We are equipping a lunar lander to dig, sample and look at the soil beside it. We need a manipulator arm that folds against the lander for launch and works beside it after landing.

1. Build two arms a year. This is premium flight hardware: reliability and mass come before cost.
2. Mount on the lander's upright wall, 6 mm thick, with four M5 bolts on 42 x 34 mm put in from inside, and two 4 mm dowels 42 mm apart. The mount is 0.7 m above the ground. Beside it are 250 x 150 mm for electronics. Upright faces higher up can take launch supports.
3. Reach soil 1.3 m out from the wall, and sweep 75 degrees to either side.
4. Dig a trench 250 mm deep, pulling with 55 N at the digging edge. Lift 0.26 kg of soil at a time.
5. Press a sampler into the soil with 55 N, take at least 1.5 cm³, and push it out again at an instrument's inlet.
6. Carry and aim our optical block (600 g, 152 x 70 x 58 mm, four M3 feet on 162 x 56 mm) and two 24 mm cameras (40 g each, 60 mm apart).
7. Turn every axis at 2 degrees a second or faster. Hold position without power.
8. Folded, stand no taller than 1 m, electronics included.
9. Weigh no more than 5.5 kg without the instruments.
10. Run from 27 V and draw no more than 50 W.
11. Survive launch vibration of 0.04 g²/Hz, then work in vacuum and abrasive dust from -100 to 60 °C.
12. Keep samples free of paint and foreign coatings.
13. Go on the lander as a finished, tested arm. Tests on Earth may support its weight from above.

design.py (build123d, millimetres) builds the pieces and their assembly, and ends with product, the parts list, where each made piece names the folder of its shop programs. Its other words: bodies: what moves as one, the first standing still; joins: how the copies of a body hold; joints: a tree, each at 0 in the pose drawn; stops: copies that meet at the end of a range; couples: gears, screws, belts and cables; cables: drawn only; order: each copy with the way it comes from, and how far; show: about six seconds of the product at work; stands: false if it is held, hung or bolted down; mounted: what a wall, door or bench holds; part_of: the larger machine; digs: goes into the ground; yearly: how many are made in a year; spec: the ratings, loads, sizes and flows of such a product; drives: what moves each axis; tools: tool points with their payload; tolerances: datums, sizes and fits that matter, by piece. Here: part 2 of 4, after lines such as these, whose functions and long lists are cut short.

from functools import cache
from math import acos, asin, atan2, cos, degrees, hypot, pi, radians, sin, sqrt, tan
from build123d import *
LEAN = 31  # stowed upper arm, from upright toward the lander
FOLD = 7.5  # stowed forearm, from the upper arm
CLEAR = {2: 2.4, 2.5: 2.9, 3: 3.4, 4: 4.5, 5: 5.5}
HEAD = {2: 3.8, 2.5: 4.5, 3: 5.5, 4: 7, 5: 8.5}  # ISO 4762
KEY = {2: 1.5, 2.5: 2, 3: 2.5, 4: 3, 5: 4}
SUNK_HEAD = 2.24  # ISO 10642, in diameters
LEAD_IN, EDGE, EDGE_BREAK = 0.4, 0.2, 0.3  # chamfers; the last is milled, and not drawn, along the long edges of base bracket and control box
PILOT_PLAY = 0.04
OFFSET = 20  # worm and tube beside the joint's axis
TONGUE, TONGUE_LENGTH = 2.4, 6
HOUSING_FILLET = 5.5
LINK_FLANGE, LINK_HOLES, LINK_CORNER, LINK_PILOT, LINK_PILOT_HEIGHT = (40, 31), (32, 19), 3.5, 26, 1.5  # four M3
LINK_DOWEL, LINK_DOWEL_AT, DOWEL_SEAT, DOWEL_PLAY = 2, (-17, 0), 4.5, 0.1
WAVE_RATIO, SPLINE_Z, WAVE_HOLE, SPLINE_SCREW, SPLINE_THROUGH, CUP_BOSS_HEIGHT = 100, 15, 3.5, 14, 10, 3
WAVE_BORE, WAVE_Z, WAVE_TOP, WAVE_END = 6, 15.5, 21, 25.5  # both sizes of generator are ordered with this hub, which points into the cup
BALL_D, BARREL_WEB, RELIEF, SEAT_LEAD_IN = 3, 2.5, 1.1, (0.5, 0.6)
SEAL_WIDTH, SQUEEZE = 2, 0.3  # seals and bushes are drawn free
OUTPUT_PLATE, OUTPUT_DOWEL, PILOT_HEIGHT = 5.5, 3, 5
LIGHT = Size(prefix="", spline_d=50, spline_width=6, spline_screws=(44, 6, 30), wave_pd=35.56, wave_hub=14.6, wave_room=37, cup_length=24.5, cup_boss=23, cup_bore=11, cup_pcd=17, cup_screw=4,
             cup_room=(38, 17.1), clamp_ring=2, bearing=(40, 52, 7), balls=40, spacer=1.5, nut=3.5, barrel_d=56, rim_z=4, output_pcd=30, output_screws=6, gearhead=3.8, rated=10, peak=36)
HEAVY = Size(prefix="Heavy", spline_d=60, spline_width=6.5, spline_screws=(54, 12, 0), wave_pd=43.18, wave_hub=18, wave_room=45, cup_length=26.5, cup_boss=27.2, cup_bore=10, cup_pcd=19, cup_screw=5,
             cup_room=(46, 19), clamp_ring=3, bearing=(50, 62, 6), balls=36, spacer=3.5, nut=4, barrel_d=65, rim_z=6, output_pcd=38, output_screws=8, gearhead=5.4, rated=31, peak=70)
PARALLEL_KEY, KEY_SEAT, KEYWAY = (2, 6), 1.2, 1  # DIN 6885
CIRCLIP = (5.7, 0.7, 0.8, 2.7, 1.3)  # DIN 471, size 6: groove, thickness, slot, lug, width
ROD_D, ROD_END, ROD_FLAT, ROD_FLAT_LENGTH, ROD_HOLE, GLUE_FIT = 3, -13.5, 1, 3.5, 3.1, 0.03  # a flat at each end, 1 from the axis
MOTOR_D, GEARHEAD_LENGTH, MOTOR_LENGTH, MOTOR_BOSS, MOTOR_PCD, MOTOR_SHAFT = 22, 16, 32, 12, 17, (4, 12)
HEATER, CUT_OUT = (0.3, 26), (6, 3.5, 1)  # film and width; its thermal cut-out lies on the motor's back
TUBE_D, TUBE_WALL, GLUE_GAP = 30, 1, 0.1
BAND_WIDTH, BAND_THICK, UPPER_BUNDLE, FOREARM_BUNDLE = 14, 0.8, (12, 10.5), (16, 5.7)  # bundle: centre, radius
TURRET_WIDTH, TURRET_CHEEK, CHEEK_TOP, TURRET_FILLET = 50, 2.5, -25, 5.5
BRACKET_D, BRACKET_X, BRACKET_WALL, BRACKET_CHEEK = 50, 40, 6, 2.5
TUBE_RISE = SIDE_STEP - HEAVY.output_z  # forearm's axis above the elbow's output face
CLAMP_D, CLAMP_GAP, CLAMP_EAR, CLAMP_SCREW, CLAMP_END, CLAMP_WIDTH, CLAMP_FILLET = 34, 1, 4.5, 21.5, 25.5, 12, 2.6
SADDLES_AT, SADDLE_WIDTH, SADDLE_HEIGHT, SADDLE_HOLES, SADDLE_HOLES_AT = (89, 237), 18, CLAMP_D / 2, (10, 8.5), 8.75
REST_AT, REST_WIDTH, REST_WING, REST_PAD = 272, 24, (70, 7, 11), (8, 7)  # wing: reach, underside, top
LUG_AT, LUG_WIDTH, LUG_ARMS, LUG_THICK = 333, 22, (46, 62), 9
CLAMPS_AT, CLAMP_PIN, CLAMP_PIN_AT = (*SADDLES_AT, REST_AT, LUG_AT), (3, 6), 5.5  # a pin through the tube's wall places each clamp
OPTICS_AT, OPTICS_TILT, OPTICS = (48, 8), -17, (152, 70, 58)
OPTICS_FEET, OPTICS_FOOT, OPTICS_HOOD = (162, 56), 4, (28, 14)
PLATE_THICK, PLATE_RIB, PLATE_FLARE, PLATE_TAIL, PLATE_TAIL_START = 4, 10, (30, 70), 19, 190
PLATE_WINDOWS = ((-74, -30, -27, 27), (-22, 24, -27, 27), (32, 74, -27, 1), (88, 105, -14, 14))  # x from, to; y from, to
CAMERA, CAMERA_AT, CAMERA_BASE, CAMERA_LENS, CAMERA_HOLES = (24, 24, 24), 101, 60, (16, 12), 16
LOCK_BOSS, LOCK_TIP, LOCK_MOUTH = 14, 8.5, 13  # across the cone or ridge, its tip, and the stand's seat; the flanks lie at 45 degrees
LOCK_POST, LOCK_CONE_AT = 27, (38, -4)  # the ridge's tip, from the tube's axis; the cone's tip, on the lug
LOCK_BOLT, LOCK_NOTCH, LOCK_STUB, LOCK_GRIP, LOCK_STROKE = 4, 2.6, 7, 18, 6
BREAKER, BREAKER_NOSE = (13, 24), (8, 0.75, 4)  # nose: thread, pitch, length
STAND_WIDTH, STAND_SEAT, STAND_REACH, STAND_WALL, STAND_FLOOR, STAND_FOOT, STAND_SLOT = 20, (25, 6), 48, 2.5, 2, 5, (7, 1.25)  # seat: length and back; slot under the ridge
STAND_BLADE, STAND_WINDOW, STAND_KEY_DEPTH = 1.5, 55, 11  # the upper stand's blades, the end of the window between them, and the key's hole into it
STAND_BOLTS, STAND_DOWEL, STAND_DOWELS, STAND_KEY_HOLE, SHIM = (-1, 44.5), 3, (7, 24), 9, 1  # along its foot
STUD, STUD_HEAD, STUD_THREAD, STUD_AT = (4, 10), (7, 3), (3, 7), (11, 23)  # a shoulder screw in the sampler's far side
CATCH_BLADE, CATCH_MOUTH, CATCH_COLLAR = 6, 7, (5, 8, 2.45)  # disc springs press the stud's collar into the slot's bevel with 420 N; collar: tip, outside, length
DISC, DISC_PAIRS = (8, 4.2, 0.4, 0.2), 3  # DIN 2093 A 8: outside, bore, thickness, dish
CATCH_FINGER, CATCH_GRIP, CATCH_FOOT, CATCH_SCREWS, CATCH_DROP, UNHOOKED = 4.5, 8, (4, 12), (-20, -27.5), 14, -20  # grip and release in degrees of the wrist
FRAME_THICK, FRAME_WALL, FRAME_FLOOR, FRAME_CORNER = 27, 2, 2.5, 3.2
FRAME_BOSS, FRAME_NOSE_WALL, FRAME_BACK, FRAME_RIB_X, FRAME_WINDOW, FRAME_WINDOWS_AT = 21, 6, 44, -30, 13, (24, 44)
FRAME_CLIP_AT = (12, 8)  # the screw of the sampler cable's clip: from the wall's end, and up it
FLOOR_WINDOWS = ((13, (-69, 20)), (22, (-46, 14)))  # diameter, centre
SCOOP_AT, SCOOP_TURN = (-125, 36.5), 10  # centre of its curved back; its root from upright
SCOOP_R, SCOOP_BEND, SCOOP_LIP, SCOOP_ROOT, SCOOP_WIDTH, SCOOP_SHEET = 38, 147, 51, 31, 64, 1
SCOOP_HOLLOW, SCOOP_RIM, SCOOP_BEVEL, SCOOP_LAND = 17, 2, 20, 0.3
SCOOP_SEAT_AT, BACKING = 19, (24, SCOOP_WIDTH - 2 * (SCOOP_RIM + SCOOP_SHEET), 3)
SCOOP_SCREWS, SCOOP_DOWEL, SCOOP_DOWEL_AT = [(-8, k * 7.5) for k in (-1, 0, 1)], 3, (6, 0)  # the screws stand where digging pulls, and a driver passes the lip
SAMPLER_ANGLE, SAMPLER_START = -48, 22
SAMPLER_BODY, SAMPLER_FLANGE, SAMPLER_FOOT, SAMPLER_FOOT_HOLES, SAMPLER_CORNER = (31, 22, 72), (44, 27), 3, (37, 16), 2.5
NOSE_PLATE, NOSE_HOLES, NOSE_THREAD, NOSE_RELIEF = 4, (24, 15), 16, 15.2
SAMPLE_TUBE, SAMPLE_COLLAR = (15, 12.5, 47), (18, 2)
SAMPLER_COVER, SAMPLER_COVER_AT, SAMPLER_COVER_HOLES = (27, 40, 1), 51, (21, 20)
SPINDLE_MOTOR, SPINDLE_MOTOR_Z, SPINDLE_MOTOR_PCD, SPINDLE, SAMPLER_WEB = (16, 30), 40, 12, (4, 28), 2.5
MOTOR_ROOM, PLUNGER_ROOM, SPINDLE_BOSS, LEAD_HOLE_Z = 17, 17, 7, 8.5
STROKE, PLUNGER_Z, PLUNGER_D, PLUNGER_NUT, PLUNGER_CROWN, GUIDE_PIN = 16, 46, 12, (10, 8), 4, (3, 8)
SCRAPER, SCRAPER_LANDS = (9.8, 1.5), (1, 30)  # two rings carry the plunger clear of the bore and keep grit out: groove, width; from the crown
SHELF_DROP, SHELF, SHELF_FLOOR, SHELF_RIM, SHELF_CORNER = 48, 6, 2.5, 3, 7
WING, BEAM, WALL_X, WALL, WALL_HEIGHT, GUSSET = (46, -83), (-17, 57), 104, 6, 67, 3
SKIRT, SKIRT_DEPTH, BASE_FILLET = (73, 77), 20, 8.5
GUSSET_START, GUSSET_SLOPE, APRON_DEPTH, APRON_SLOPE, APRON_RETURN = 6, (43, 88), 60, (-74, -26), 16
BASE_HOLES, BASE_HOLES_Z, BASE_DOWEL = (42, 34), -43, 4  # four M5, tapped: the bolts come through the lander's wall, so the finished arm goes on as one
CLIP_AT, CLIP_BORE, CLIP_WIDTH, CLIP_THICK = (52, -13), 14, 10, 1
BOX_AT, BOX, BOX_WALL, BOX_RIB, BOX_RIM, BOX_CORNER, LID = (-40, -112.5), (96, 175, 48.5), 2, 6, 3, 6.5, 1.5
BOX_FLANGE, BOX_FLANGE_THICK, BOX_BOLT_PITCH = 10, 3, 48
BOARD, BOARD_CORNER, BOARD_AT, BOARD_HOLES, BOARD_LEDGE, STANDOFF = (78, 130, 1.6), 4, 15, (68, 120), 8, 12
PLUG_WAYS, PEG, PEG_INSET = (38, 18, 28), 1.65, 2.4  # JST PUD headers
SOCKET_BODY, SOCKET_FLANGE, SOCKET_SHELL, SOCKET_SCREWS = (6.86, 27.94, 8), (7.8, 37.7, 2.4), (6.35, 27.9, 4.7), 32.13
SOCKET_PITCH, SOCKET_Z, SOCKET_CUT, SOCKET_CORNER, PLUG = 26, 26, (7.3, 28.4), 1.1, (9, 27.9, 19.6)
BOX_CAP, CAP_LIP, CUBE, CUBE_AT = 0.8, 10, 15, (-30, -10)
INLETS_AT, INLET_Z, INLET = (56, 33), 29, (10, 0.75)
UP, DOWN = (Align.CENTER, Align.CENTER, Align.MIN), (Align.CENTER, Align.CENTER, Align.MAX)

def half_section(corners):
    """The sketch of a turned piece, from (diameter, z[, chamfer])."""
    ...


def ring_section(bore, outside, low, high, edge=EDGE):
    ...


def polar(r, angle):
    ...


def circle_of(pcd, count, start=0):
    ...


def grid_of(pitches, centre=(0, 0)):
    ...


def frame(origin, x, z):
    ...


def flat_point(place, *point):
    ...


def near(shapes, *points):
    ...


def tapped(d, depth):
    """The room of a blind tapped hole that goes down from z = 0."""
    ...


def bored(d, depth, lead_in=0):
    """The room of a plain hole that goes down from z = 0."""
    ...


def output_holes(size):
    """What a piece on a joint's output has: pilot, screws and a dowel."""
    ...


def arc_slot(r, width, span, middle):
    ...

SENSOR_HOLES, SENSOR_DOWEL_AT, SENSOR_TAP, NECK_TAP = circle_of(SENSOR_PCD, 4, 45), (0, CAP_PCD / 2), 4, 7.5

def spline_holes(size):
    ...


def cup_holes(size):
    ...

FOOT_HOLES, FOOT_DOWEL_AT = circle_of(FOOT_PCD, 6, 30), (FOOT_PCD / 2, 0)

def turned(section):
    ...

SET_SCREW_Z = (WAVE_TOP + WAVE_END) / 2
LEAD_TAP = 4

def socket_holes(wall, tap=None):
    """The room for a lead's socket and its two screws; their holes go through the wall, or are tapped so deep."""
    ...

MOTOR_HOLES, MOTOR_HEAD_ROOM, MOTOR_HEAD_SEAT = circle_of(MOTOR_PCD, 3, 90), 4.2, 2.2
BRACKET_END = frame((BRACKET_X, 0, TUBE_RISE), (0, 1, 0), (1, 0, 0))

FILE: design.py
def make_elbow_bracket():
    """Lies on the elbow's output, and carries the forearm's fitting on its end wall."""
    wall, width = BRACKET_X - BRACKET_WALL, BRACKET_D
    with BuildPart() as bracket:
        with BuildSketch(Plane.XZ):
            Polygon((-width / 2, 0), (wall, 0), (wall, TUBE_RISE - LINK_FLANGE[1] / 2), (BRACKET_X, TUBE_RISE - LINK_FLANGE[1] / 2), (BRACKET_X, TUBE_RISE + LINK_FLANGE[1] / 2),
                    (wall - TURRET_FILLET, TUBE_RISE + LINK_FLANGE[1] / 2), (0, OUTPUT_PLATE), (-width / 2, OUTPUT_PLATE), align=None)
        extrude(amount=width / 2, both=True)
        with BuildSketch(Plane.XY.offset(-width / 2)):
            Circle(width / 2)
            Rectangle(BRACKET_X, width, align=(Align.MIN, Align.CENTER))
            add(output_holes(HEAVY), mode=Mode.SUBTRACT)
        extrude(amount=2 * width, mode=Mode.INTERSECT)
        with BuildSketch(Plane.XY.offset(OUTPUT_PLATE)):
            RectangleRounded(2 * wall, width - 2 * BRACKET_CHEEK, TURRET_FILLET)
        extrude(amount=width, mode=Mode.SUBTRACT)
        with Locations(BRACKET_END):
            add(turned([(0, 0), (LINK_PILOT - PILOT_PLAY, 0), (LINK_PILOT - PILOT_PLAY, LINK_PILOT_HEIGHT, 0.3), (0, LINK_PILOT_HEIGHT)]))
            with Locations(grid_of(LINK_HOLES)):
                add(tapped(3, NECK_TAP), mode=Mode.SUBTRACT)
            with Locations(LINK_DOWEL_AT):
                add(bored(LINK_DOWEL, NECK_TAP), mode=Mode.SUBTRACT)
    return bracket.part


# The forearm's clamps: the tube runs along z, x lies in the split, and each half stands toward +y
def clamp_profile(*blocks):
    """Half a ring with two ears, and blocks (x0, x1, y0, y1) on it."""
    with BuildSketch() as profile:
        Circle(CLAMP_D / 2)
        for x0, x1, y0, y1 in ((-CLAMP_END, CLAMP_END, 0, CLAMP_GAP / 2 + CLAMP_EAR), *blocks):
            with Locations((x0, y0)):
                Rectangle(x1 - x0, y1 - y0, align=Align.MIN)
        with Locations((0, CLAMP_GAP / 2)):
            Rectangle(4 * CLAMP_D, CLAMP_D, align=(Align.CENTER, Align.MAX), mode=Mode.SUBTRACT)
        fillet([v for v in profile.vertices() if abs(hypot(v.X, v.Y) - CLAMP_D / 2) < 1e-3 and abs(v.X) > 1], CLAMP_FILLET)
        Circle(TUBE_D / 2, mode=Mode.SUBTRACT)
    return profile.sketch


CLAMP_SCREWS = [frame((side * CLAMP_SCREW, CLAMP_GAP / 2, 0), (1, 0, 0), (0, -1, 0)) for side in (1, -1)]  # on the split, facing the other half


def make_clamp_cap():
    with BuildPart() as cap:
        extrude(clamp_profile(), CLAMP_WIDTH / 2, both=True)
        with Locations(CLAMP_SCREWS):
            add(bored(CLEAR[3], CLAMP_D / 2), mode=Mode.SUBTRACT)
    return cap.part


LOCK_SLOPE, LOCK_TAP = (LOCK_BOSS - LOCK_TIP) / 2, LOCK_STUB + 1.1
RIDGE_SEAT, CONE_SEAT = frame((0, LOCK_POST, 0), (0, 0, -1), (0, 1, 0)), frame((*LOCK_CONE_AT, 0), (0, 0, -1), (0, -1, 0))  # x along the forearm, z toward the lander


def make_lock_cap():
    """The near saddle's cap: its ridge takes the weight of elbow and instruments straight to the upper stand."""
    with BuildPart() as cap:
        extrude(clamp_profile((-LOCK_BOSS / 2, LOCK_BOSS / 2, 0, LOCK_POST)), SADDLE_WIDTH / 2, both=True)
        chamfer(cap.edges().filter_by(Axis.Z).group_by(Axis.Y)[-1], LOCK_SLOPE)
        with Locations(CLAMP_SCREWS):
            add(bored(CLEAR[3], CLAMP_D / 2), mode=Mode.SUBTRACT)
        with Locations(RIDGE_SEAT):
            add(tapped(LOCK_BOLT, LOCK_TAP), mode=Mode.SUBTRACT)
    return cap.part


SADDLE_SCREWS = [frame((CLAMP_END, y, z), (0, 1, 0), (1, 0, 0)) for z, y in grid_of(SADDLE_HOLES, (0, SADDLE_HOLES_AT))]
CLAMP_TAP, SADDLE_TAP = 6, 5.5
CLAMP_PIN_WAY = frame((0, CLAMP_D / 2, -CLAMP_PIN_AT), (1, 0, 0), (0, 1, 0))


def make_instrument_saddle():
    with BuildPart() as saddle:
        extrude(clamp_profile((0, CLAMP_END, 0, SADDLE_HEIGHT)), SADDLE_WIDTH / 2, both=True)
        with Locations(CLAMP_SCREWS):
            add(tapped(3, CLAMP_TAP), mode=Mode.SUBTRACT)
        with Locations(SADDLE_SCREWS):
            add(tapped(3, SADDLE_TAP), mode=Mode.SUBTRACT)
        with Locations(CLAMP_PIN_WAY):
            add(bored(*CLAMP_PIN), mode=Mode.SUBTRACT)
    return saddle.part


def make_stow_rest():
    """Its wing lies over the upper arm when the forearm is folded."""
    reach, under, top = REST_WING
    with BuildPart() as rest:
        extrude(clamp_profile((-CLAMP_END, CLAMP_END, 0, top), (-reach, 0, under, top)), REST_WIDTH / 2, both=True)
        fillet(rest.edges().filter_by(Axis.Y).group_by(Axis.X)[0], REST_WIDTH / 3)
        fillet(near(rest.edges(), (-CLAMP_END, under, 0)), CLAMP_FILLET)
        with Locations(CLAMP_SCREWS):
            add(tapped(3, CLAMP_TAP), mode=Mode.SUBTRACT)
        with Locations(CLAMP_PIN_WAY):
            add(bored(*CLAMP_PIN), mode=Mode.SUBTRACT)
    return rest.part


def make_lock_lug():
    with BuildPart() as lug:
        extrude(clamp_profile((-LUG_ARMS[0], LUG_ARMS[1], 0, LUG_THICK)), LUG_WIDTH / 2, both=True)
        fillet(lug.edges().filter_by(Axis.Y).group_by(Axis.X)[0], LUG_WIDTH / 3)
        with Locations(CONE_SEAT):
            foot = LOCK_CONE_AT[1] - CLAMP_GAP / 2
            add(turned([(0, foot), (LOCK_BOSS, foot), (LOCK_BOSS, 0, LOCK_SLOPE), (0, 0)]))
            add(tapped(LOCK_BOLT, LOCK_TAP), mode=Mode.SUBTRACT)
        with Locations(CLAMP_SCREWS):
            add(bored(3, LUG_THICK), mode=Mode.SUBTRACT)
        with Locations(CLAMP_PIN_WAY):
            add(bored(*CLAMP_PIN), mode=Mode.SUBTRACT)
    return lug.part


# The instrument plate is drawn about the optical block's middle, x along its line of sight
OPTICS_PLACE = Location((*OPTICS_AT, CLAMP_END), (0, 0, OPTICS_TILT))
PLATE_SCREWS = [flat_point(OPTICS_PLACE.inverse(), *p, 0) for at in SADDLES_AT for p in grid_of(SADDLE_HOLES, (at, SADDLE_HOLES_AT))]
CAMERAS = [(CAMERA_AT, side * CAMERA_BASE / 2) for side in (1, -1)]
CAMERA_SCREWS = [(x, y + side * CAMERA_HOLES / 2) for x, y in CAMERAS for side in (1, -1)]


def make_instrument_plate():
    back, front, side, wide = -OPTICS_FEET[0] / 2 - PLATE_RIB / 2, CAMERA_AT + CAMERA[0] / 2, OPTICS[1] / 2, CAMERA_BASE / 2 + CAMERA[1] / 2
    tail_end = SADDLES_AT[1] + PLATE_RIB
    tail = [flat_point(OPTICS_PLACE.inverse(), x, SADDLE_HOLES_AT + k * PLATE_TAIL / 2, 0) for x, k in ((PLATE_TAIL_START, -1), (tail_end, -1), (tail_end, 1), (SADDLES_AT[0] + 3 * PLATE_RIB, 1))]
    with BuildPart() as plate:
        with BuildSketch() as outline:
            Polygon((back, -side), (PLATE_FLARE[0], -side), (PLATE_FLARE[1], -wide), (front, -wide), (front, side / 2), *tail, (back, side), align=None)
            fillet(outline.vertices(), PLATE_RIB / 3)
            for x0, x1, y0, y1 in PLATE_WINDOWS:
                with Locations((x0, y0)):
                    RectangleRounded(x1 - x0, y1 - y0, PLATE_RIB / 2, align=Align.MIN, mode=Mode.SUBTRACT)
            for d, points in ((3, grid_of(OPTICS_FEET)), (CLEAR[2.5], CAMERA_SCREWS)):
                with Locations(points):
                    Circle(d / 2, mode=Mode.SUBTRACT)
        extrude(amount=PLATE_THICK)
        with Locations([(*p, PLATE_THICK) for p in PLATE_SCREWS]):
            add(bored(CLEAR[3], PLATE_THICK, (3 * SUNK_HEAD - CLEAR[3]) / 2), mode=Mode.SUBTRACT)
    return plate.part


# A stand is drawn about its seat, like the forearm's; its foot lies on an upright face of the lander
STAND_LEAN, SEAT_FACE = LEAN + FOLD, (LOCK_TIP - LOCK_MOUTH) / 2
STAND_SOLE = Rot(0, -STAND_LEAN, 0) * Pos(0, 0, STAND_REACH)  # x down the foot, z into the lander
STAND_KEY_AT = STAND_REACH * tan(radians(STAND_LEAN))  # where the lock bolt's key passes
STAND_ENDS = (flat_point(STAND_SOLE.inverse(), -STAND_SEAT[0] / 2, 0, SEAT_FACE)[0], STAND_KEY_AT + STAND_SEAT[0] / 2 / cos(radians(STAND_LEAN)))
STAND_HOLES = ((4, STAND_BOLTS), (STAND_DOWEL, STAND_DOWELS), (STAND_KEY_HOLE, (STAND_KEY_AT - 2,)))


def on_sole(x, height=0):
    """A point of a stand's outline, so far along and above its sole."""
    spot = (STAND_SOLE * Pos(x, 0, -height)).position
    return spot.X, spot.Z


def stand_room(outline, wall):
    """What lies inside an outline's walls, between the seat's back and the foot."""
    with BuildSketch() as room:
        add(outline)
        offset(amount=-wall)
        with Locations((0, STAND_SEAT[1])):
            Rectangle(4 * STAND_REACH, STAND_REACH, align=(Align.CENTER, Align.MAX), mode=Mode.SUBTRACT)
        with Locations(Location(polar(STAND_REACH - STAND_FOOT, 90 + STAND_LEAN), STAND_LEAN)):
            Rectangle(4 * STAND_REACH, STAND_REACH, align=(Align.CENTER, Align.MIN), mode=Mode.SUBTRACT)
        fillet(room.vertices(), FRAME_CORNER)
    return Plane.XZ * room.sketch


def stand_holes(key_depth):
    """The breaker's thread and the holes in the foot. A stand is shimmed to the stowed arm, bolted through wide holes in the lander's wall, and then dowelled"""
    with BuildPart() as holes:
        with Locations((0, 0, STAND_SEAT[1])):
            add(bored(BREAKER_NOSE[0], STAND_SEAT[1] - SEAT_FACE))
        for d, places in STAND_HOLES:
            with Locations([STAND_SOLE * Pos(x, 0, 0) for x in places]):
                add(bored(d, key_depth if d == STAND_KEY_HOLE else STAND_FOOT + 2))
    return holes.part


def make_upper_lock_stand():
    """Its seat stands on two parallel blades, which give way along the forearm and hold every other way. The breaker goes in between them"""
    half = STAND_SEAT[0] / 2
    root = (-half, (STAND_REACH - STAND_FOOT - half * sin(radians(STAND_LEAN))) / cos(radians(STAND_LEAN)))  # of the short blade, on the foot
    with BuildSketch() as blades:
        Rectangle(STAND_SEAT[0], STAND_WINDOW + STAND_BLADE, align=(Align.CENTER, Align.MIN))
    with BuildPart() as stand:
        with BuildSketch(Plane.XZ) as outline:
            Polygon((-half, SEAT_FACE), (half, SEAT_FACE), on_sole(STAND_ENDS[1]), on_sole(STAND_ENDS[0]), on_sole(STAND_ENDS[0], STAND_FOOT), root, align=None)
            fillet(outline.vertices().sort_by_distance((*root, 0))[0], FRAME_CORNER)
        extrude(amount=STAND_WIDTH / 2, both=True)
        extrude(stand_room(blades.sketch, STAND_BLADE), STAND_WIDTH / 2, both=True, mode=Mode.SUBTRACT)
        with BuildSketch(Plane.YZ):
            flank = [(LOCK_MOUTH / 2, SEAT_FACE), (STAND_SLOT[0] / 2, (LOCK_TIP - STAND_SLOT[0]) / 2), (STAND_SLOT[0] / 2, STAND_SLOT[1])]
            Polygon(*flank, *((-y, z) for y, z in flank[::-1]), align=None)
        extrude(amount=STAND_SEAT[0], both=True, mode=Mode.SUBTRACT)
        add(stand_holes(STAND_KEY_DEPTH), mode=Mode.SUBTRACT)
    return stand.part


def make_lower_lock_stand():
    """A box that is open on one side, where the breaker goes in"""
    half = STAND_SEAT[0] / 2
    with BuildSketch() as outline:
        Polygon((-half, SEAT_FACE), (half, SEAT_FACE), on_sole(STAND_ENDS[1]), on_sole(STAND_ENDS[0]), align=None)
    with BuildPart() as stand:
        extrude(Plane.XZ * outline.sketch, STAND_WIDTH / 2, both=True)
        extrude(Pos(0, STAND_FLOOR - STAND_WIDTH / 2, 0) * stand_room(outline.sketch, STAND_WALL), STAND_WIDTH, dir=(0, 1, 0), mode=Mode.SUBTRACT)
        with Locations((0, 0, SEAT_FACE)):
            Cone(LOCK_MOUTH / 2, 0, LOCK_MOUTH / 2, align=UP, mode=Mode.SUBTRACT)
        add(stand_holes(STAND_FOOT + 2), mode=Mode.SUBTRACT)
    return stand.part


def make_stand_shim():
    """Cut from the sheet that fills the measured gap"""
    with BuildPart() as shim:
        with BuildSketch():
            with Locations((sum(STAND_ENDS) / 2, 0)):
                RectangleRounded(STAND_ENDS[1] - STAND_ENDS[0], STAND_WIDTH, 1)
            for d, places in STAND_HOLES:
                with Locations([(x, 0) for x in places]):
                    Circle(CLEAR.get(d, d) / 2, mode=Mode.SUBTRACT)
        extrude(amount=SHIM)
    return shim.part


# ---- Tool ----
SCOOP_CENTRE = Location((*SCOOP_AT, FRAME_THICK / 2), (0, 0, SCOOP_TURN))  # x toward the root, which runs down -y
SCOOP_SEAT = SCOOP_CENTRE * frame((SCOOP_R, -SCOOP_SEAT_AT, 0), (0, 1, 0), (-1, 0, 0))  # on the frame's nose, z into the scoop
SCOOP_PLACE = SCOOP_CENTRE * Rot(0, 0, SCOOP_BEND) * frame((SCOOP_R, SCOOP_LIP, 0), (0, -1, 0), (-1, 0, 0))  # of the back, whose lip lies on z = 0
SAMPLER_PLACE = frame((*polar(SAMPLER_START, SAMPLER_ANGLE), FRAME_THICK / 2), (*polar(1, SAMPLER_ANGLE + 90), 0), (*polar(1, SAMPLER_ANGLE), 0))
FRAME_TAP = 6


def frame_corners():
    half, nose = SAMPLER_FLANGE[0] / 2, SCOOP_ROOT - SCOOP_SEAT_AT
    return [flat_point(SAMPLER_PLACE, -half, 0, 0), flat_point(SAMPLER_PLACE, half, 0, 0), flat_point(SAMPLER_PLACE, half, 0, -FRAME_BACK),
            flat_point(SCOOP_SEAT, nose, 0, 0), flat_point(SCOOP_SEAT, -nose, 0, 0)]


def frame_windows():
    """Round windows in the two walls that run from the scoop."""
    corners = [Vector(*p, FRAME_THICK / 2 + 1) for p in frame_corners()]
    walls = [(corners[start], (corners[end] - corners[start]).normalized(), side) for start, end, side in ((4, 0, 1), (3, 2, -1))]
    return [frame(start + along * at, along, along.cross(Vector(0, 0, side))) for start, along, side in walls for at in FRAME_WINDOWS_AT]


def frame_clip():
    """The seat of the clip's screw, on the wall beside the sampler's socket."""
    corners = [Vector(*p, FRAME_CLIP_AT[1]) for p in frame_corners()]
    along = (corners[4] - corners[0]).normalized()
    return frame(corners[0] + along * FRAME_CLIP_AT[0], (0, 0, -1), Vector(0, 0, 1).cross(along))


def make_tool_frame():
    with BuildSketch() as outline:
        Polygon(*frame_corners(), align=None)
    with BuildSketch() as inside:
        add(outline.sketch)
        offset(amount=-FRAME_WALL)
        with Locations(Location(flat_point(SCOOP_SEAT, 0, 0, -FRAME_NOSE_WALL), SCOOP_TURN)):
            Rectangle(SCOOP_R, 2 * SCOOP_R, align=(Align.MAX, Align.CENTER), mode=Mode.SUBTRACT)
        with Locations((FRAME_RIB_X, 0)):
            Rectangle(FRAME_WALL, 4 * SCOOP_R, mode=Mode.SUBTRACT)
        for side in (1, -1):  # metal for the sampler's screws
            with Locations(Location(flat_point(SAMPLER_PLACE, side * SAMPLER_FLANGE[0] / 2, 0, 0), SAMPLER_ANGLE + side * 45)):
                Rectangle(FRAME_BOSS, 2 * FRAME_BOSS, mode=Mode.SUBTRACT)
        fillet(inside.vertices(), FRAME_CORNER)
    nose_room, hub_room = inside.faces().sort_by(Axis.X)
    with BuildPart() as tool:
        extrude(outline.sketch, FRAME_THICK)
        extrude(nose_room.moved(Pos(0, 0, FRAME_FLOOR)), FRAME_THICK, dir=(0, 0, 1), mode=Mode.SUBTRACT)
        extrude(hub_room.moved(Pos(0, 0, OUTPUT_PLATE)), FRAME_THICK, dir=(0, 0, 1), mode=Mode.SUBTRACT)
        extrude(output_holes(LIGHT), FRAME_THICK, mode=Mode.SUBTRACT)
        for d, centre in FLOOR_WINDOWS:
            with Locations(centre):
                Cylinder(d / 2, FRAME_FLOOR, align=UP, mode=Mode.SUBTRACT)
        with Locations(frame_windows()):
            add(bored(FRAME_WINDOW, 2 * FRAME_WALL), mode=Mode.SUBTRACT)
        with Locations([SCOOP_SEAT * Pos(p) for p in (*SCOOP_SCREWS, SCOOP_DOWEL_AT)]):
            add(bored(3, FRAME_NOSE_WALL + 1.5), mode=Mode.SUBTRACT)
        with Locations([SAMPLER_PLACE * Pos(p) for p in grid_of(SAMPLER_FOOT_HOLES)]):
            add(tapped(3, FRAME_TAP), mode=Mode.SUBTRACT)
        with Locations(frame_clip()):
            add(bored(2, FRAME_TAP), mode=Mode.SUBTRACT)
    return tool.part


def scoop_line(r, lip=0):
    """Lip, start, middle and end of the bend, and root of the scoop's back at the radius r, as (x, z)."""
    on = lambda angle: (SCOOP_LIP + r * sin(radians(angle)), SCOOP_R - r * cos(radians(angle)))
    end, way = on(SCOOP_BEND), polar(SCOOP_ROOT, SCOOP_BEND)
    return [(lip, SCOOP_R - r), on(0), on(SCOOP_BEND / 2), end, (end[0] + way[0], end[1] + way[1])]


BEVEL_LENGTH = (SCOOP_SHEET - SCOOP_LAND) / tan(radians(SCOOP_BEVEL))


def make_scoop_back():
    outer, inner = scoop_line(SCOOP_R), scoop_line(SCOOP_R - SCOOP_SHEET, BEVEL_LENGTH)
    with BuildPart() as back:
        with BuildSketch(Plane.XZ):
            with BuildLine():
                Polyline(inner[1], inner[0], (0, SCOOP_LAND), outer[0], outer[1])  # the digging edge is bevelled
                ThreePointArc(*outer[1:4])
                Polyline(outer[3], outer[4], inner[4], inner[3])
                ThreePointArc(*inner[1:4])
            make_face()
        extrude(amount=SCOOP_WIDTH / 2, both=True)
        with Locations([SCOOP_PLACE.inverse() * SCOOP_SEAT * Pos(*p, SCOOP_SHEET) for p in (*SCOOP_SCREWS, SCOOP_DOWEL_AT)]):
            add(bored(CLEAR[3], SCOOP_SHEET), mode=Mode.SUBTRACT)
    return back.part


def make_scoop_side():
    lip, *bend, root = scoop_line(SCOOP_R - SCOOP_SHEET, BEVEL_LENGTH + 1)
    with BuildPart() as side:
        with BuildSketch():
            with BuildLine():
                Line(lip, bend[0])
                ThreePointArc(*bend)
                Line(bend[2], root)
                SagittaArc(root, lip, SCOOP_HOLLOW)
            make_face()
        extrude(amount=SCOOP_SHEET, dir=(0, 0, 1))
    return side.part


def holed_plate(size, corner, holes, d):
    with BuildPart() as plate:
        with BuildSketch():
            RectangleRounded(*size[:2], corner)
            with Locations(holes):
                Circle(d / 2, mode=Mode.SUBTRACT)
        extrude(amount=size[2])
    return plate.part


def make_backing_plate():
    """Welded in from side to side, it takes the digging moment to the screws."""
    with BuildPart() as plate:
        add(holed_plate(BACKING, 1, SCOOP_SCREWS, CLEAR[3]))
        with Locations(SCOOP_DOWEL_AT):
            Hole((SCOOP_DOWEL + DOWEL_PLAY) / 2)
    return plate.part


SAMPLER_FACE = frame((0, SAMPLER_BODY[1] / 2, SAMPLER_COVER_AT), (1, 0, 0), (0, 1, 0))  # under the cover
PIN_Z = PLUNGER_Z + PLUNGER_NUT[1] / 2
GUIDE_SLOT, STOP_KEY = GUIDE_PIN[0] + 0.1, SAMPLER_BODY[2] - PIN_Z - STROKE - GUIDE_PIN[0] / 2  # the slot's width, and the length of the key that shuts it
SPINDLE_HOLES = circle_of(SPINDLE_MOTOR_PCD, 2)
LEAD_WAY = frame((-SAMPLER_BODY[0] / 2, 0, LEAD_HOLE_Z), (0, 1, 0), (-1, 0, 0))
STUD_SEAT = frame((STUD_AT[0], -SAMPLER_BODY[1] / 2, STUD_AT[1]), (1, 0, 0), (0, -1, 0))
NOSE_TAP, COVER_TAP, STUD_TAP = 5.5, 4, STUD_THREAD[1] + 1


def make_sampler_body():
    length = SAMPLER_BODY[2]
    with BuildPart() as body:
        with BuildSketch():
            RectangleRounded(*SAMPLER_FLANGE, SAMPLER_CORNER)
            with Locations(grid_of(SAMPLER_FOOT_HOLES)):
                Circle(CLEAR[3] / 2, mode=Mode.SUBTRACT)
        extrude(amount=SAMPLER_FOOT)
        with BuildSketch():
            RectangleRounded(*SAMPLER_BODY[:2], SAMPLER_CORNER)
        extrude(amount=length)
        Cylinder(MOTOR_ROOM / 2, SPINDLE_MOTOR_Z, align=UP, mode=Mode.SUBTRACT)
        Hole(SPINDLE_BOSS / 2)
        with Locations((0, 0, length)):
            add(bored(PLUNGER_ROOM, length - SPINDLE_MOTOR_Z - SAMPLER_WEB), mode=Mode.SUBTRACT)
            with Locations(grid_of(NOSE_HOLES)):
                add(tapped(2.5, NOSE_TAP), mode=Mode.SUBTRACT)
        with Locations([(*p, SPINDLE_MOTOR_Z + SAMPLER_WEB) for p in SPINDLE_HOLES]):
            add(bored(CLEAR[2], SAMPLER_WEB), mode=Mode.SUBTRACT)
        with BuildSketch(Plane.XZ):  # the guide pin's slot is open at the nose, so the plunger goes in and comes out with its pin
            SlotCenterPoint((0, length), (0, PIN_Z), GUIDE_SLOT)
        extrude(amount=-SAMPLER_BODY[1] / 2, mode=Mode.SUBTRACT)
        with Locations([SAMPLER_FACE * Pos(p) for p in grid_of(SAMPLER_COVER_HOLES)]):
            add(tapped(2, COVER_TAP), mode=Mode.SUBTRACT)
        with Locations(LEAD_WAY):
            add(socket_holes(SAMPLER_BODY[0] / 2, LEAD_TAP), mode=Mode.SUBTRACT)
        with Locations(STUD_SEAT):
            add(tapped(STUD_THREAD[0], STUD_TAP), mode=Mode.SUBTRACT)
    return body.part


def make_sampler_cover():
    return holed_plate(SAMPLER_COVER, 1.5, grid_of(SAMPLER_COVER_HOLES), CLEAR[2])


def make_sampler_flange():
    with BuildPart() as flange:
        add(holed_plate((*SAMPLER_FLANGE, NOSE_PLATE), SAMPLER_CORNER, grid_of(NOSE_HOLES), CLEAR[2.5]))
        Hole(NOSE_THREAD / 2)  # M16 x 0.5
        with Locations((0, PLUNGER_ROOM / 2, 0)):  # its key shuts the guide pin's slot and ends the stroke
            Box(GUIDE_PIN[0], (SAMPLER_BODY[1] - PLUNGER_ROOM) / 2, STOP_KEY, align=(Align.CENTER, Align.MIN, Align.MAX))
        chamfer(flange.edges().group_by(Axis.Z)[0], LEAD_IN)
    return flange.part


def sampling_tube_section():
    (d, bore, length), (collar, high) = SAMPLE_TUBE, SAMPLE_COLLAR
    return [(bore, -NOSE_PLATE, LEAD_IN), (NOSE_THREAD, -NOSE_PLATE, LEAD_IN), (NOSE_THREAD, -RELIEF), (NOSE_RELIEF, -RELIEF), (NOSE_RELIEF, 0), (collar, 0), (collar, high, EDGE), (d, high),
            (d, length - 2.5), (bore + 0.6, length), (bore, length)]  # its mouth is bevelled to cut


def make_sampling_tube():
    return turned(sampling_tube_section())


PLUNGER_LENGTH = SAMPLER_BODY[2] + NOSE_PLATE + SAMPLE_TUBE[2] - STROKE - PLUNGER_Z  # it ends flush with the mouth
PIN_WAY = frame((0, PLUNGER_D / 2, PLUNGER_NUT[1] / 2), (1, 0, 0), (0, 1, 0))
PIN_FOOT = SPINDLE[0] / 2 + 0.6  # from the axis
SCRAPER_GROOVES = [(PLUNGER_LENGTH - land - SCRAPER[1], PLUNGER_LENGTH - land) for land in SCRAPER_LANDS[::-1]]


def plunger_section():
    (nut, seat), hollow = PLUNGER_NUT, PLUNGER_LENGTH - PLUNGER_CROWN
    grooves = [corner for low, high in SCRAPER_GROOVES for corner in ((PLUNGER_D, low), (SCRAPER[0], low), (SCRAPER[0], high), (PLUNGER_D, high))]
    return [(nut, 0, 0.3), (PLUNGER_D, 0, EDGE), *grooves, (PLUNGER_D, PLUNGER_LENGTH), (0, PLUNGER_LENGTH), (0, hollow), (nut - 2, hollow), (nut - 2, seat), (nut, seat)]


def plunger_nut_section():
    d, length = PLUNGER_NUT
    return [(SPINDLE[0], 0), (d - PILOT_PLAY, 0, EDGE), (d - PILOT_PLAY, length, LEAD_IN), (SPINDLE[0], length)]


def pinned(section):
    with BuildPart() as piece:
        revolve(half_section(section), Axis.Z)
        with Locations(PIN_WAY):
            add(bored(GUIDE_PIN[0], PLUNGER_D / 2), mode=Mode.SUBTRACT)
    return piece.part


def make_plunger():
    return pinned(plunger_section())


def make_plunger_nut():
    return pinned(plunger_nut_section())


# ---- Base ----
BASE_WALL = frame((WALL_X, OFFSET, BASE_HOLES_Z), (0, 1, 0), (1, 0, 0))  # the face toward the lander
BASE_DOWELS = [(side * BASE_HOLES[0] / 2, 0) for side in (1, -1)]
CLIP_SEAT = frame((CLIP_AT[0], BEAM[1], CLIP_AT[1]), (1, 0, 0), (0, 1, 0))
WING_EYE = (WING[0] - SHELF_CORNER, WING[1] + SHELF_CORNER)
CATCH_SEATS, CATCH_TAP = [frame((-SKIRT[1] / 2, y, -CATCH_DROP), (0, 1, 0), (-1, 0, 0)) for y in CATCH_SCREWS], 7

def make_base_bracket():
    front, inner_wall, (near_side, far_side) = -SKIRT[1] / 2, WALL_X - WALL, BEAM
    with BuildSketch() as shelf:
        Polygon((front, 0), (front, WING[1]), WING, (WING[0], near_side), (WALL_X, near_side), (WALL_X, far_side), (GUSSET_START, far_side), polar(SKIRT[1] / 2, 130), align=None)
        Circle(SKIRT[1] / 2)
        fillet(near(shelf.vertices(), WING), SHELF_CORNER)
        fillet(near(shelf.vertices(), (WING[0], near_side)), BASE_FILLET)
    with BuildSketch(Plane.XY.offset(-SHELF)) as hollows:  # between skirt, gussets and apron
        Polygon((2 * GUSSET_START, near_side + GUSSET), (inner_wall, near_side + GUSSET), (inner_wall, far_side - GUSSET), (2 * GUSSET_START, far_side - GUSSET), align=None)
        Polygon((front + GUSSET, 0), (front + GUSSET, WING[1] + GUSSET), (front + APRON_RETURN, WING[1] + GUSSET), (front + APRON_RETURN, 2 * WING[1]), (WALL_X, 2 * WING[1]), (WALL_X, near_side), (0, near_side), align=None)
        Circle(SKIRT[1] / 2, mode=Mode.SUBTRACT)
        fillet([v for v in hollows.vertices() if near_side - 1 < v.Y and v.X < WALL_X or v.X < front + GUSSET + 1], BASE_FILLET)
        Circle(SKIRT[0] / 2)
    with BuildSketch(Plane.XY.offset(SHELF_FLOOR - SHELF)) as trays:  # the shelf is lightened from above
        with Locations((front + SHELF_RIM, WING[1] + SHELF_RIM)):
            RectangleRounded(WING[0] - front - 2 * SHELF_RIM, front - WING[1] - SHELF_RIM - 1, HOUSING_FILLET, align=Align.MIN)
        with Locations(((SKIRT[1] / 2 + SHELF + inner_wall) / 2, (near_side + far_side) / 2)):
            RectangleRounded(inner_wall - SKIRT[1] / 2 - SHELF, far_side - near_side - 4 * GUSSET, BASE_FILLET)
    with BuildPart() as base:
        extrude(shelf.sketch, -WALL_HEIGHT)
        extrude(hollows.sketch, WALL_HEIGHT, dir=(0, 0, -1), mode=Mode.SUBTRACT)
        extrude(trays.sketch, SHELF, dir=(0, 0, 1), mode=Mode.SUBTRACT)
        with BuildSketch(Plane.XZ.offset(-far_side)):  # the gussets rise toward the skirt
            Polygon((front, -SKIRT_DEPTH), (front, -WALL_HEIGHT), (GUSSET_SLOPE[1], -WALL_HEIGHT), (GUSSET_SLOPE[0], -SKIRT_DEPTH), align=None)
        extrude(amount=far_side - APRON_SLOPE[1], mode=Mode.SUBTRACT)
        with BuildSketch(Plane.YZ.offset(front)):  # and so does the apron
            Polygon((WING[1], -APRON_DEPTH), (WING[1], -WALL_HEIGHT), (APRON_SLOPE[1], -WALL_HEIGHT), (APRON_SLOPE[1], -SKIRT_DEPTH), (APRON_SLOPE[0], -APRON_DEPTH), align=None)
        extrude(amount=WING[0] - front, mode=Mode.SUBTRACT)
        with Locations(Location((0, 0, -SHELF), (180, 0, 0))):
            add(bored(LIGHT.barrel_d, SHELF, LEAD_IN), mode=Mode.SUBTRACT)
        with Locations(FOOT_HOLES):
            add(bored(CLEAR[3], SHELF), mode=Mode.SUBTRACT)
        with Locations(FOOT_DOWEL_AT):
            add(bored(OUTPUT_DOWEL + DOWEL_PLAY, SHELF), mode=Mode.SUBTRACT)
        with Locations(CATCH_SEATS):
            add(tapped(3, CATCH_TAP), mode=Mode.SUBTRACT)
        with Locations(WING_EYE):
            add(bored(CLEAR[4], SHELF), mode=Mode.SUBTRACT)
        for d, points in ((5, grid_of(BASE_HOLES)), (BASE_DOWEL, BASE_DOWELS)):
            with Locations([BASE_WALL * Pos(p) for p in points]):
                add(bored(d, WALL + 2), mode=Mode.SUBTRACT)
        with Locations(CLIP_SEAT):
            add(bored(3, GUSSET), mode=Mode.SUBTRACT)
    return base.part


def catch_screws():
    return [CATCH.inverse() * BASE * seat * Pos(0, 0, CATCH_FOOT[0]) for seat in CATCH_SEATS]


def catch_slot():
    """Radius and angle of the stud, and the angle of the slot's end."""
    x, y = flat_point(CATCH.inverse() * SAMPLER * STUD_SEAT, 0, 0, 0)
    return hypot(x, y), degrees(atan2(y, x)), degrees(atan2(y, x)) + 2


def make_wrist_catch():
    """About the stowed wrist's axis: the stud lies in its curved slot, and its blade is clamped between the sampler and the stud's collar"""
    (r, angle, end), screw, slot = catch_slot(), catch_screws()[-1].position, STUD[0] + 0.2
    half, face, (thick, height) = slot / 2 + CATCH_FINGER, screw.X + CATCH_FOOT[0], CATCH_FOOT
    with BuildPart() as catch:
        with BuildSketch() as blade:
            knee, tips = [(screw.X, screw.Y - height / 2 - 3), polar(r - half, angle + CATCH_GRIP)], [polar(r + side * half, angle - CATCH_GRIP) for side in (-1, 1)]
            Polygon((face, screw.Y + height / 2), (screw.X, screw.Y + height / 2), *knee, *tips, polar(r + half, angle + CATCH_GRIP), (face, screw.Y - 1.5 * height), align=None)
            fillet(near(blade.vertices(), *knee), CATCH_FINGER)
            add(arc_slot(r, slot, 2 * CATCH_GRIP, end - CATCH_GRIP), mode=Mode.SUBTRACT)
            fillet(near(blade.vertices(), *tips, *(polar(r + side * slot / 2, angle - CATCH_GRIP) for side in (-1, 1))), 1.5)  # lead-in
        extrude(amount=CATCH_BLADE, dir=(0, 0, 1))
        bevel = Rot(0, 0, end - 2 * CATCH_GRIP) * half_section([(2 * r - CATCH_MOUTH, 0), (2 * r + CATCH_MOUTH, 0), (2 * r, CATCH_MOUTH / 2)])
        revolve(bevel, Axis.Z, 2 * CATCH_GRIP, mode=Mode.SUBTRACT)
        with Locations(Location(polar(r, end), end)):
            Cone(CATCH_MOUTH / 2, 0, CATCH_MOUTH / 2, align=UP, mode=Mode.SUBTRACT)
        with Locations((face, screw.Y, 0)):
            Box(thick, height, screw.Z + thick, align=(Align.MAX, Align.CENTER, Align.MIN))
        with Locations(catch_screws()):
            add(bored(CLEAR[3], thick, (3 * SUNK_HEAD - CLEAR[3]) / 2), mode=Mode.SUBTRACT)
    return catch.part


COLLAR_Z = CATCH_BLADE - (CATCH_MOUTH - CATCH_COLLAR[0]) / 2  # its tip, from the sampler


def catch_collar_section():
    tip, d, length = CATCH_COLLAR
    return [(STUD[0] + 0.1, 0), (d, 0, (d - tip) / 2), (d, length), (STUD[0] + 0.1, length)]


def make_catch_collar():
    return turned(catch_collar_section())


# ---- Control box ----
LID_HOLES = [(i * (BOX[0] - BOX_RIB + 1) / 2, j * (BOX[1] - BOX_RIB) / 6) for i in (1, -1) for j in (3, 1, -1, -3)]
BOX_BOLTS = [((BOX[0] + BOX_FLANGE) / 2, (k - 1.5) * BOX_BOLT_PITCH) for k in range(4)] + [(BOX_FLANGE / 2 - BOX[0] / 2, j * (BOX[1] + BOX_FLANGE) / 2) for j in (1, -1)]
BOARD_POSTS = grid_of(BOARD_HOLES, (0, BOARD_AT))
SOCKETS = [frame((k * SOCKET_PITCH, -BOX[1] / 2, SOCKET_Z), (1, 0, 0), (0, -1, 0)) for k in (-1, 0, 1)]
PANEL_X = BOX[0] / 2 - BOX_RIB + BOX_WALL
INLETS = [frame((PANEL_X, y, INLET_Z), (0, 1, 0), (1, 0, 0)) for y in INLETS_AT]
LID_TAP, BOX_END, JACK_HOLES = 4.5, 3, circle_of(SOCKET_SCREWS, 2, 90)
BOX_TOP = frame((0, BOX[1] / 2 + BOX_CAP, (BOX[2] + LID + BOX_FLANGE) / 2), (1, 0, 0), (0, -1, 0))  # the cap's outer face, z into the box
CAP_WIDTH, CAP_BEND = BOX[2] + LID - BOX_FLANGE, 1


def make_control_box():
    width, length, height = BOX
    with BuildPart() as box:
        with BuildSketch():
            with Locations((BOX_FLANGE / 2, 0)):
                RectangleRounded(width + BOX_FLANGE, length + 2 * BOX_FLANGE, BOX_RIM)
            with Locations(BOX_BOLTS):
                Circle(CLEAR[4] / 2, mode=Mode.SUBTRACT)
        extrude(amount=BOX_FLANGE_THICK)
        Box(width, length, height, align=UP)
        with BuildSketch(Plane.XY.offset(BOARD_LEDGE)):
            RectangleRounded(width - 2 * BOX_RIB, length - 2 * BOX_END, BOX_CORNER)
        extrude(amount=height, mode=Mode.SUBTRACT)
        with BuildSketch(Plane.XY.offset(BOX_WALL)):  # two ledges stay, and carry the boards
            low, high = (BOARD_AT + side * BOARD_HOLES[1] / 2 for side in (-1, 1))
            for start, end in ((BOX_END - length / 2, low - BOARD_LEDGE / 2), (low + BOARD_LEDGE / 2, high - BOARD_LEDGE / 2)):
                with Locations((0, (start + end) / 2)):
                    RectangleRounded(width - 2 * BOX_RIB, end - start, BOX_CORNER)
        extrude(amount=BOARD_LEDGE, mode=Mode.SUBTRACT)
        with BuildSketch(Plane.YZ.offset(PANEL_X), Plane.YZ.offset(-width / 2)):  # panels between the ribs
            with Locations([(side * (length - BOX_RIB) / 4, (height + BOX_RIM) / 2) for side in (1, -1)]):
                RectangleRounded((length - 3 * BOX_RIB) / 2, height - 3 * BOX_RIM, HOUSING_FILLET)
        extrude(amount=BOX_RIB - BOX_WALL, mode=Mode.SUBTRACT)
        with Locations([(*p, height) for p in LID_HOLES]):
            add(tapped(2.5, LID_TAP), mode=Mode.SUBTRACT)
        with Locations([(*p, BOARD_LEDGE) for p in BOARD_POSTS]):
            add(bored(3, BOARD_LEDGE), mode=Mode.SUBTRACT)
        with BuildSketch(*map(Plane, SOCKETS)):
            RectangleRounded(*SOCKET_CUT, SOCKET_CORNER)
            with Locations(JACK_HOLES):
                Circle(2 / 2)
        extrude(amount=-BOX_END, mode=Mode.SUBTRACT)
        with Locations(INLETS):
            add(bored(INLET[0], BOX_WALL), mode=Mode.SUBTRACT)
    return box.part


def make_box_lid():
    return holed_plate((*BOX[:2], LID), 1, LID_HOLES, CLEAR[2.5])


def make_box_cap():
    """A sun shield over the box's upper end, with its outer edge turned down."""
    outside = BOX[0] / 2 + CAP_BEND + BOX_CAP
    with BuildPart() as cap:
        with BuildSketch(Plane.XZ) as section:
            Polygon((-BOX[0] / 2, 0), (outside, 0), (outside, CAP_LIP), (outside - BOX_CAP, CAP_LIP), (outside - BOX_CAP, BOX_CAP), (-BOX[0] / 2, BOX_CAP), align=None)
            fillet(near(section.vertices(), (outside, 0)), CAP_BEND + BOX_CAP)
            fillet(near(section.vertices(), (outside - BOX_CAP, BOX_CAP)), CAP_BEND)
        extrude(amount=CAP_WIDTH / 2, both=True)
    return cap.part


def stack_board(ways):
    """The three boards have one outline; the plug at the lower edge has two pegs."""
    with BuildPart() as board:
        add(holed_plate(BOARD, BOARD_CORNER, grid_of(BOARD_HOLES), 3.2))
        with Locations([(side * (ways / 2 - 0.1), PEG_INSET - BOARD[1] / 2) for side in (1, -1)]):
            Hole(PEG / 2)
    return board.part


def make_driver_board():
    return stack_board(PLUG_WAYS[0])


def make_power_board():
    return stack_board(PLUG_WAYS[1])


def make_processor_board():
    return stack_board(PLUG_WAYS[2])


# ---- Bought parts ----
def with_socket(section, top, key, depth):
    with BuildPart() as screw:
        revolve(half_section(section), Axis.Z)
        with BuildSketch(Plane.XY.offset(top)):
            RegularPolygon(key / 2, 6, major_radius=False)
        extrude(amount=-depth, mode=Mode.SUBTRACT)
    return screw.part


@cache
def cap_screw(d, length):
    return with_socket([(0, -length), (d, -length, 0.12 * d), (d, 0), (HEAD[d], 0), (HEAD[d], d, 0.08 * d), (0, d)], d, KEY[d], 0.55 * d)


@cache
def sunk_screw(d, length):
    return with_socket([(0, -length), (d, -length, 0.1 * d), (d, (1 - SUNK_HEAD) * d / 2), (SUNK_HEAD * d, 0), (0, 0)], 0, 2 * d / 3, 0.44 * d)


@cache
def set_screw(d, length):
    return with_socket([(0, -length), (d, -length, 0.12 * d), (d, 0), (0, 0)], 0, d / 2, d / 2)


@cache
def dowel(d, length):
    return turned([(0, 0), (d, 0, d / 10), (d, length, d / 10), (0, length)])


def ball_bearing(bore, outside, width):
    """Inner and outer ring; the shields lie below the faces."""
    inner, outer = bore + (outside - bore) * 0.325, outside - (outside - bore) * 0.3
    return (turned([(bore, 0, EDGE), (inner, 0), (inner, width), (bore, width, EDGE)]),
            turned([(inner + 0.4, 0.3), (outer, 0.3), (outer, 0), (outside, 0, 0.3), (outside, width, 0.3), (outer, width), (outer, width - 0.3), (inner + 0.4, width - 0.3)]))


def main_bearing_ring(size, inner):
    bore, outside, width = size.bearing
    middle = (bore + outside) / 2
    with BuildPart() as ring:
        revolve(half_section(ring_section(*((bore, middle - 0.6 * BALL_D) if inner else (middle + 0.6 * BALL_D, outside)), 0, width)), Axis.Z)
        with Locations((0, 0, width / 2)):
            Torus(middle / 2, BALL_D * 0.52, mode=Mode.SUBTRACT)
    return ring.part


def make_main_inner_ring(size):
    return main_bearing_ring(size, True)


def make_main_outer_ring(size):
    return main_bearing_ring(size, False)


def make_main_bearing_balls(size):
    middle, width = sum(size.bearing[:2]) / 2, size.bearing[2]
    with BuildPart() as balls:
        revolve(half_section([(middle - 1, width / 2 - 0.6), (middle + 1, width / 2 - 0.6), (middle + 1, width / 2 + 1.8), (middle - 1, width / 2 + 1.8)]), Axis.Z)  # cage
        with Locations([(*p, width / 2) for p in circle_of(middle, size.balls)]):
            Sphere(BALL_D / 2)
    return balls.part


def make_seal(size):
    bore, outside = size.seal[0] - SQUEEZE, size.seal[1] + SQUEEZE
    return turned([(bore, 0), (outside, 0), (outside, SEAL_WIDTH), (outside - 1, SEAL_WIDTH), (outside - 1, 0.6), (bore + 1, 0.6), (bore + 1, 1.4), (bore, 1.4)])


def make_circular_spline(size):  # the set's teeth are left off and its cup is drawn round
    with BuildPart() as ring:
        revolve(half_section(ring_section(size.wave_pd + 0.07, size.spline_d, SPLINE_Z, size.spline_top, 0.4)), Axis.Z)
        with Locations(spline_holes(size)):
            Hole(WAVE_HOLE / 2)
    return ring.part


def make_flexspline(size):
    d, t, end, boss = size.wave_pd - 0.25, 0.45, size.cup_end, size.cup_end - CUP_BOSS_HEIGHT
    with BuildPart() as cup:
        revolve(half_section([(size.cup_bore, end), (size.cup_bore, boss), (size.cup_boss, boss), (size.cup_boss, end - 1.5 * t), (d - 3 * t, end - 1.5 * t, 1.2), (d - 3 * t, SPLINE_Z), (d, SPLINE_Z),
                              (d, size.spline_top), (d - t, size.spline_top + t), (d - t, end - t / 2, 1.5), (size.cup_boss, end - t / 2), (size.cup_boss, end)]), Axis.Z)
        with Locations(cup_holes(size)):
            Hole(CLEAR[size.cup_screw] / 2)
    return cup.part


SET_SCREW_WAYS = [frame((*polar(WAVE_BORE / 2, a), SET_SCREW_Z), (0, 0, 1), (*polar(1, a), 0)) for a in (0, 90)]  # from the bore outward


def make_wave_generator(size):
    d, race = size.wave_pd - 1.75, 0.82 * size.wave_pd
    with BuildPart() as plug:
        revolve(half_section([(WAVE_BORE, WAVE_Z), (d, WAVE_Z), (d, WAVE_TOP, LEAD_IN), (race + 2, WAVE_TOP), (race + 2, WAVE_TOP - 2), (race - 2, WAVE_TOP - 2), (race - 2, WAVE_TOP),
                              (size.wave_hub, WAVE_TOP), (size.wave_hub, WAVE_END), (WAVE_BORE, WAVE_END)]), Axis.Z)
        with Locations([way * Pos(0, 0, (size.wave_hub - WAVE_BORE) / 2) for way in SET_SCREW_WAYS]):
            add(bored(3, size.wave_hub / 2), mode=Mode.SUBTRACT)
    return plug.part


def make_circlip():
    d, (groove, thick, _, lug, width) = WAVE_BORE, CIRCLIP
    with BuildPart() as ring:
        with BuildSketch():
            with Locations((0, 0.2 * width)):
                Circle(groove / 2 + 0.8 * width)
            Rectangle(0.8 * d, groove / 2 + lug, align=(Align.CENTER, Align.MAX))
            Circle(groove / 2 + lug, mode=Mode.INTERSECT)
            Circle(groove / 2, mode=Mode.SUBTRACT)
            Rectangle(0.22 * d, d, align=(Align.CENTER, Align.MAX), mode=Mode.SUBTRACT)
        extrude(amount=thick)
    return ring.part


def make_parallel_key():
    with BuildPart() as key:
        with BuildSketch():
            SlotOverall(*PARALLEL_KEY[::-1])
        extrude(amount=PARALLEL_KEY[0])
    return key.part


MOTOR_END = GEARHEAD_LENGTH + MOTOR_LENGTH


def make_gear_motor():
    """Its face lies on z = 0, the shaft points to -z, and a flying lead leaves its back."""
    with BuildPart() as motor:
        revolve(half_section([(MOTOR_SHAFT[0] + 0.1, -2), (MOTOR_BOSS - 0.02, -2, EDGE), (MOTOR_BOSS - 0.02, 0), (MOTOR_D, 0, EDGE), (MOTOR_D, GEARHEAD_LENGTH, 0.3), (MOTOR_D - 1, GEARHEAD_LENGTH),
                              (MOTOR_D, GEARHEAD_LENGTH + 0.5), (MOTOR_D, MOTOR_END, 0.5), (0, MOTOR_END), (0, 4), (MOTOR_SHAFT[0] + 0.1, 4)]), Axis.Z)
        with Locations(MOTOR_HOLES):
            Cylinder(1, 4, align=UP, mode=Mode.SUBTRACT)
    return motor.part


def make_gear_motor_shaft():  # ordered with two flats, as a tongue
    d, length = MOTOR_SHAFT
    with BuildPart() as shaft:
        revolve(half_section([(0, -length), (d, -length, 0.3), (d, 3.9), (0, 3.9)]), Axis.Z)
        with Locations([(0, side * (TONGUE + d) / 2, -length) for side in (1, -1)]):
            Box(d, d, TONGUE_LENGTH + 0.5, align=UP, mode=Mode.SUBTRACT)
    return shaft.part


def sleeve(bore, thick, length):
    return turned([(bore, 0), (bore + 2 * thick, 0), (bore + 2 * thick, length), (bore, length)])


def film_heater(d):
    """Wrapped round a motor whose back lies on z = 0; a tab folds over the back."""
    with BuildPart() as heater:
        with Locations((0, 0, -HEATER[1])):
            add(sleeve(d + GLUE_FIT, *HEATER))
        with Locations((d / 2 + HEATER[0], 0, 0)):
            Box(*CUT_OUT, align=(Align.MAX, Align.CENTER, Align.MIN))
        Cylinder((d + GLUE_FIT) / 2 + HEATER[0], 2 * HEATER[1], mode=Mode.INTERSECT)
    return heater.part


def make_spindle_motor():
    d, length = SPINDLE_MOTOR
    with BuildPart() as motor:
        revolve(half_section([(0, -length), (d, -length, 0.5), (d, 0, EDGE), (SPINDLE_BOSS - 0.02, 0), (SPINDLE_BOSS - 0.02, 2), (SPINDLE[0] + 0.1, 2), (SPINDLE[0] + 0.1, -4), (0, -4)]), Axis.Z)
        with Locations(SPINDLE_HOLES):
            Cylinder(1, 4, align=DOWN, mode=Mode.SUBTRACT)
    return motor.part


def make_spindle():
    return turned([(0, -3.9), (SPINDLE[0], -3.9), (SPINDLE[0], SPINDLE[1], LEAD_IN), (0, SPINDLE[1])])


def band(bundle, width=BAND_WIDTH, thick=BAND_THICK, over=0):
    """Tape wound round the tube and the cables beside it, or the strap over the tape."""
    at, r = bundle
    angle = degrees(acos((TUBE_D / 2 - r) / at))
    with BuildSketch() as inside:
        with BuildLine():
            tube, cables = CenterArc((0, 0), TUBE_D / 2, angle, 360 - 2 * angle), CenterArc((at, 0), r, -angle, 2 * angle)
            Line(tube @ 1, cables @ 0)
            Line(cables @ 1, tube @ 0)
        make_face()
    beneath = offset(inside.sketch, over) if over else inside.sketch
    with BuildPart() as tape:
        with BuildSketch():
            offset(inside.sketch, over + thick)
            add(beneath, mode=Mode.SUBTRACT)
        extrude(amount=width / 2, both=True)
    return tape.part


def p_clip(bore, width, thick, reach, screw):
    """Its tab lies on z = 0 and its loop stands along y."""
    r = bore / 2 + thick
    with BuildPart() as clip:
        with BuildSketch(Plane.XZ):
            with Locations((-reach, r)):
                Circle(r)
            with Locations((-reach, 0)):
                Rectangle(reach + width / 2, 2 * thick, align=Align.MIN)
            with Locations((-reach, r)):
                Circle(bore / 2, mode=Mode.SUBTRACT)
        extrude(amount=width / 2, both=True)
        Hole(CLEAR[screw] / 2)
    return clip.part


def make_optical_block():
    length, width, height = OPTICS
    with BuildPart() as block:
        Box(length, width, height, align=UP)
        chamfer(block.edges().filter_by(Axis.X), 1)
        with BuildSketch():
            with Locations(grid_of(OPTICS_FEET)):
                RectangleRounded(PLATE_RIB + 2, PLATE_RIB, 2)
                Circle(CLEAR[3] / 2, mode=Mode.SUBTRACT)
        extrude(amount=OPTICS_FOOT)
        with Locations(frame((length / 2, 0, height * 0.6), (0, 1, 0), (1, 0, 0))):
            add(sleeve(OPTICS_HOOD[0] - 3, 1.5, OPTICS_HOOD[1]))
        with Locations((0, -width / 2, height / 2)):  # socket
            Box(SOCKET_BODY[1], 8, SOCKET_BODY[0])
        with Locations([frame((x, width / 2, height / 2 + z), (1, 0, 0), (0, 1, 0)) for x in (5 - length / 2, -length / 6, length / 6, length / 2 - 5) for z in (5 - height / 2, height / 2 - 5)]):
            Cylinder(2, 1, align=UP)  # screws of its lid
        with Locations([frame((side * length / 2, y, z), (0, 1, 0), (side, 0, 0)) for side in (1, -1) for y, z in grid_of((width - 10, height - 20), (0, height / 2 + 5))]):
            Cylinder(2, 1, align=UP)  # and of its ends
    return block.part


def make_camera():
    with BuildPart() as camera:
        Box(*CAMERA, align=UP)
        chamfer(camera.edges().filter_by(Axis.X), 1)
        with Locations(frame((CAMERA[0] / 2, 0, CAMERA[2] / 2), (0, 1, 0), (1, 0, 0))):
            d, length = CAMERA_LENS
            add(turned([(0, 0), (d, 0), (d, length), (d - 3, length), (d - 5, length - 3), (0, length - 2)]))
        with Locations((0, CAMERA_HOLES / 2), (0, -CAMERA_HOLES / 2)):
            Cylinder(2.5 / 2, 5, align=UP, mode=Mode.SUBTRACT)
    return camera.part


def make_bolt_breaker():
    """Its shape-memory sleeve grows when heated, and parts the bolt at the notch; a spring draws the head back into the cage behind it."""
    (d, length), (nose, _, thread), back, bore, cage = BREAKER, BREAKER_NOSE, STAND_SEAT[1], LOCK_BOLT + 0.06, HEAD[LOCK_BOLT] + 0.4
    end, key = LOCK_GRIP + LOCK_BOLT + LOCK_STROKE, KEY[LOCK_BOLT] + 1
    return turned([(bore, back - thread), (nose, back - thread, LEAD_IN), (nose, back), (d, back), (d, back + length, 1), (key, back + length), (key, end), (cage, end), (cage, LOCK_GRIP), (bore, LOCK_GRIP)])


def make_lock_bolt():
    d, top = LOCK_BOLT, LOCK_GRIP + LOCK_BOLT
    return with_socket([(0, 0), (d, 0, (d - LOCK_NOTCH) / 2), (d, LOCK_GRIP), (HEAD[d], LOCK_GRIP), (HEAD[d], top, 0.3), (0, top)], top, KEY[d], 0.55 * d)


def make_bolt_stub():
    """The lock bolt's end below its notch, which stays in the forearm."""
    return turned([(0, -LOCK_STUB), (LOCK_BOLT, -LOCK_STUB, LEAD_IN), (LOCK_BOLT, 0, (LOCK_BOLT - LOCK_NOTCH) / 2), (0, 0)])


def make_disc_stack():
    """Nested pairs, back to back; drawn free, which is 0.45 higher than its room."""
    d, bore, thick, dish = DISC
    with BuildPart() as stack:
        for k in range(DISC_PAIRS):
            low = k * (2 * thick + dish)
            rim, eye = (low, low + dish)[::(-1) ** k]
            revolve(half_section([(d, rim), (d, rim + 2 * thick + 0.02), (bore, eye + 2 * thick + 0.02), (bore, eye)]), Axis.Z)
    return stack.part


def make_stud():
    (d, length), (head, height), (m, screw) = STUD, STUD_HEAD, STUD_THREAD
    return with_socket([(0, -screw), (m, -screw, 0.3), (m, 0), (d, 0), (d, length), (head, length), (head, length + height, 0.3), (0, length + height)], length + height, 2, 1.5)
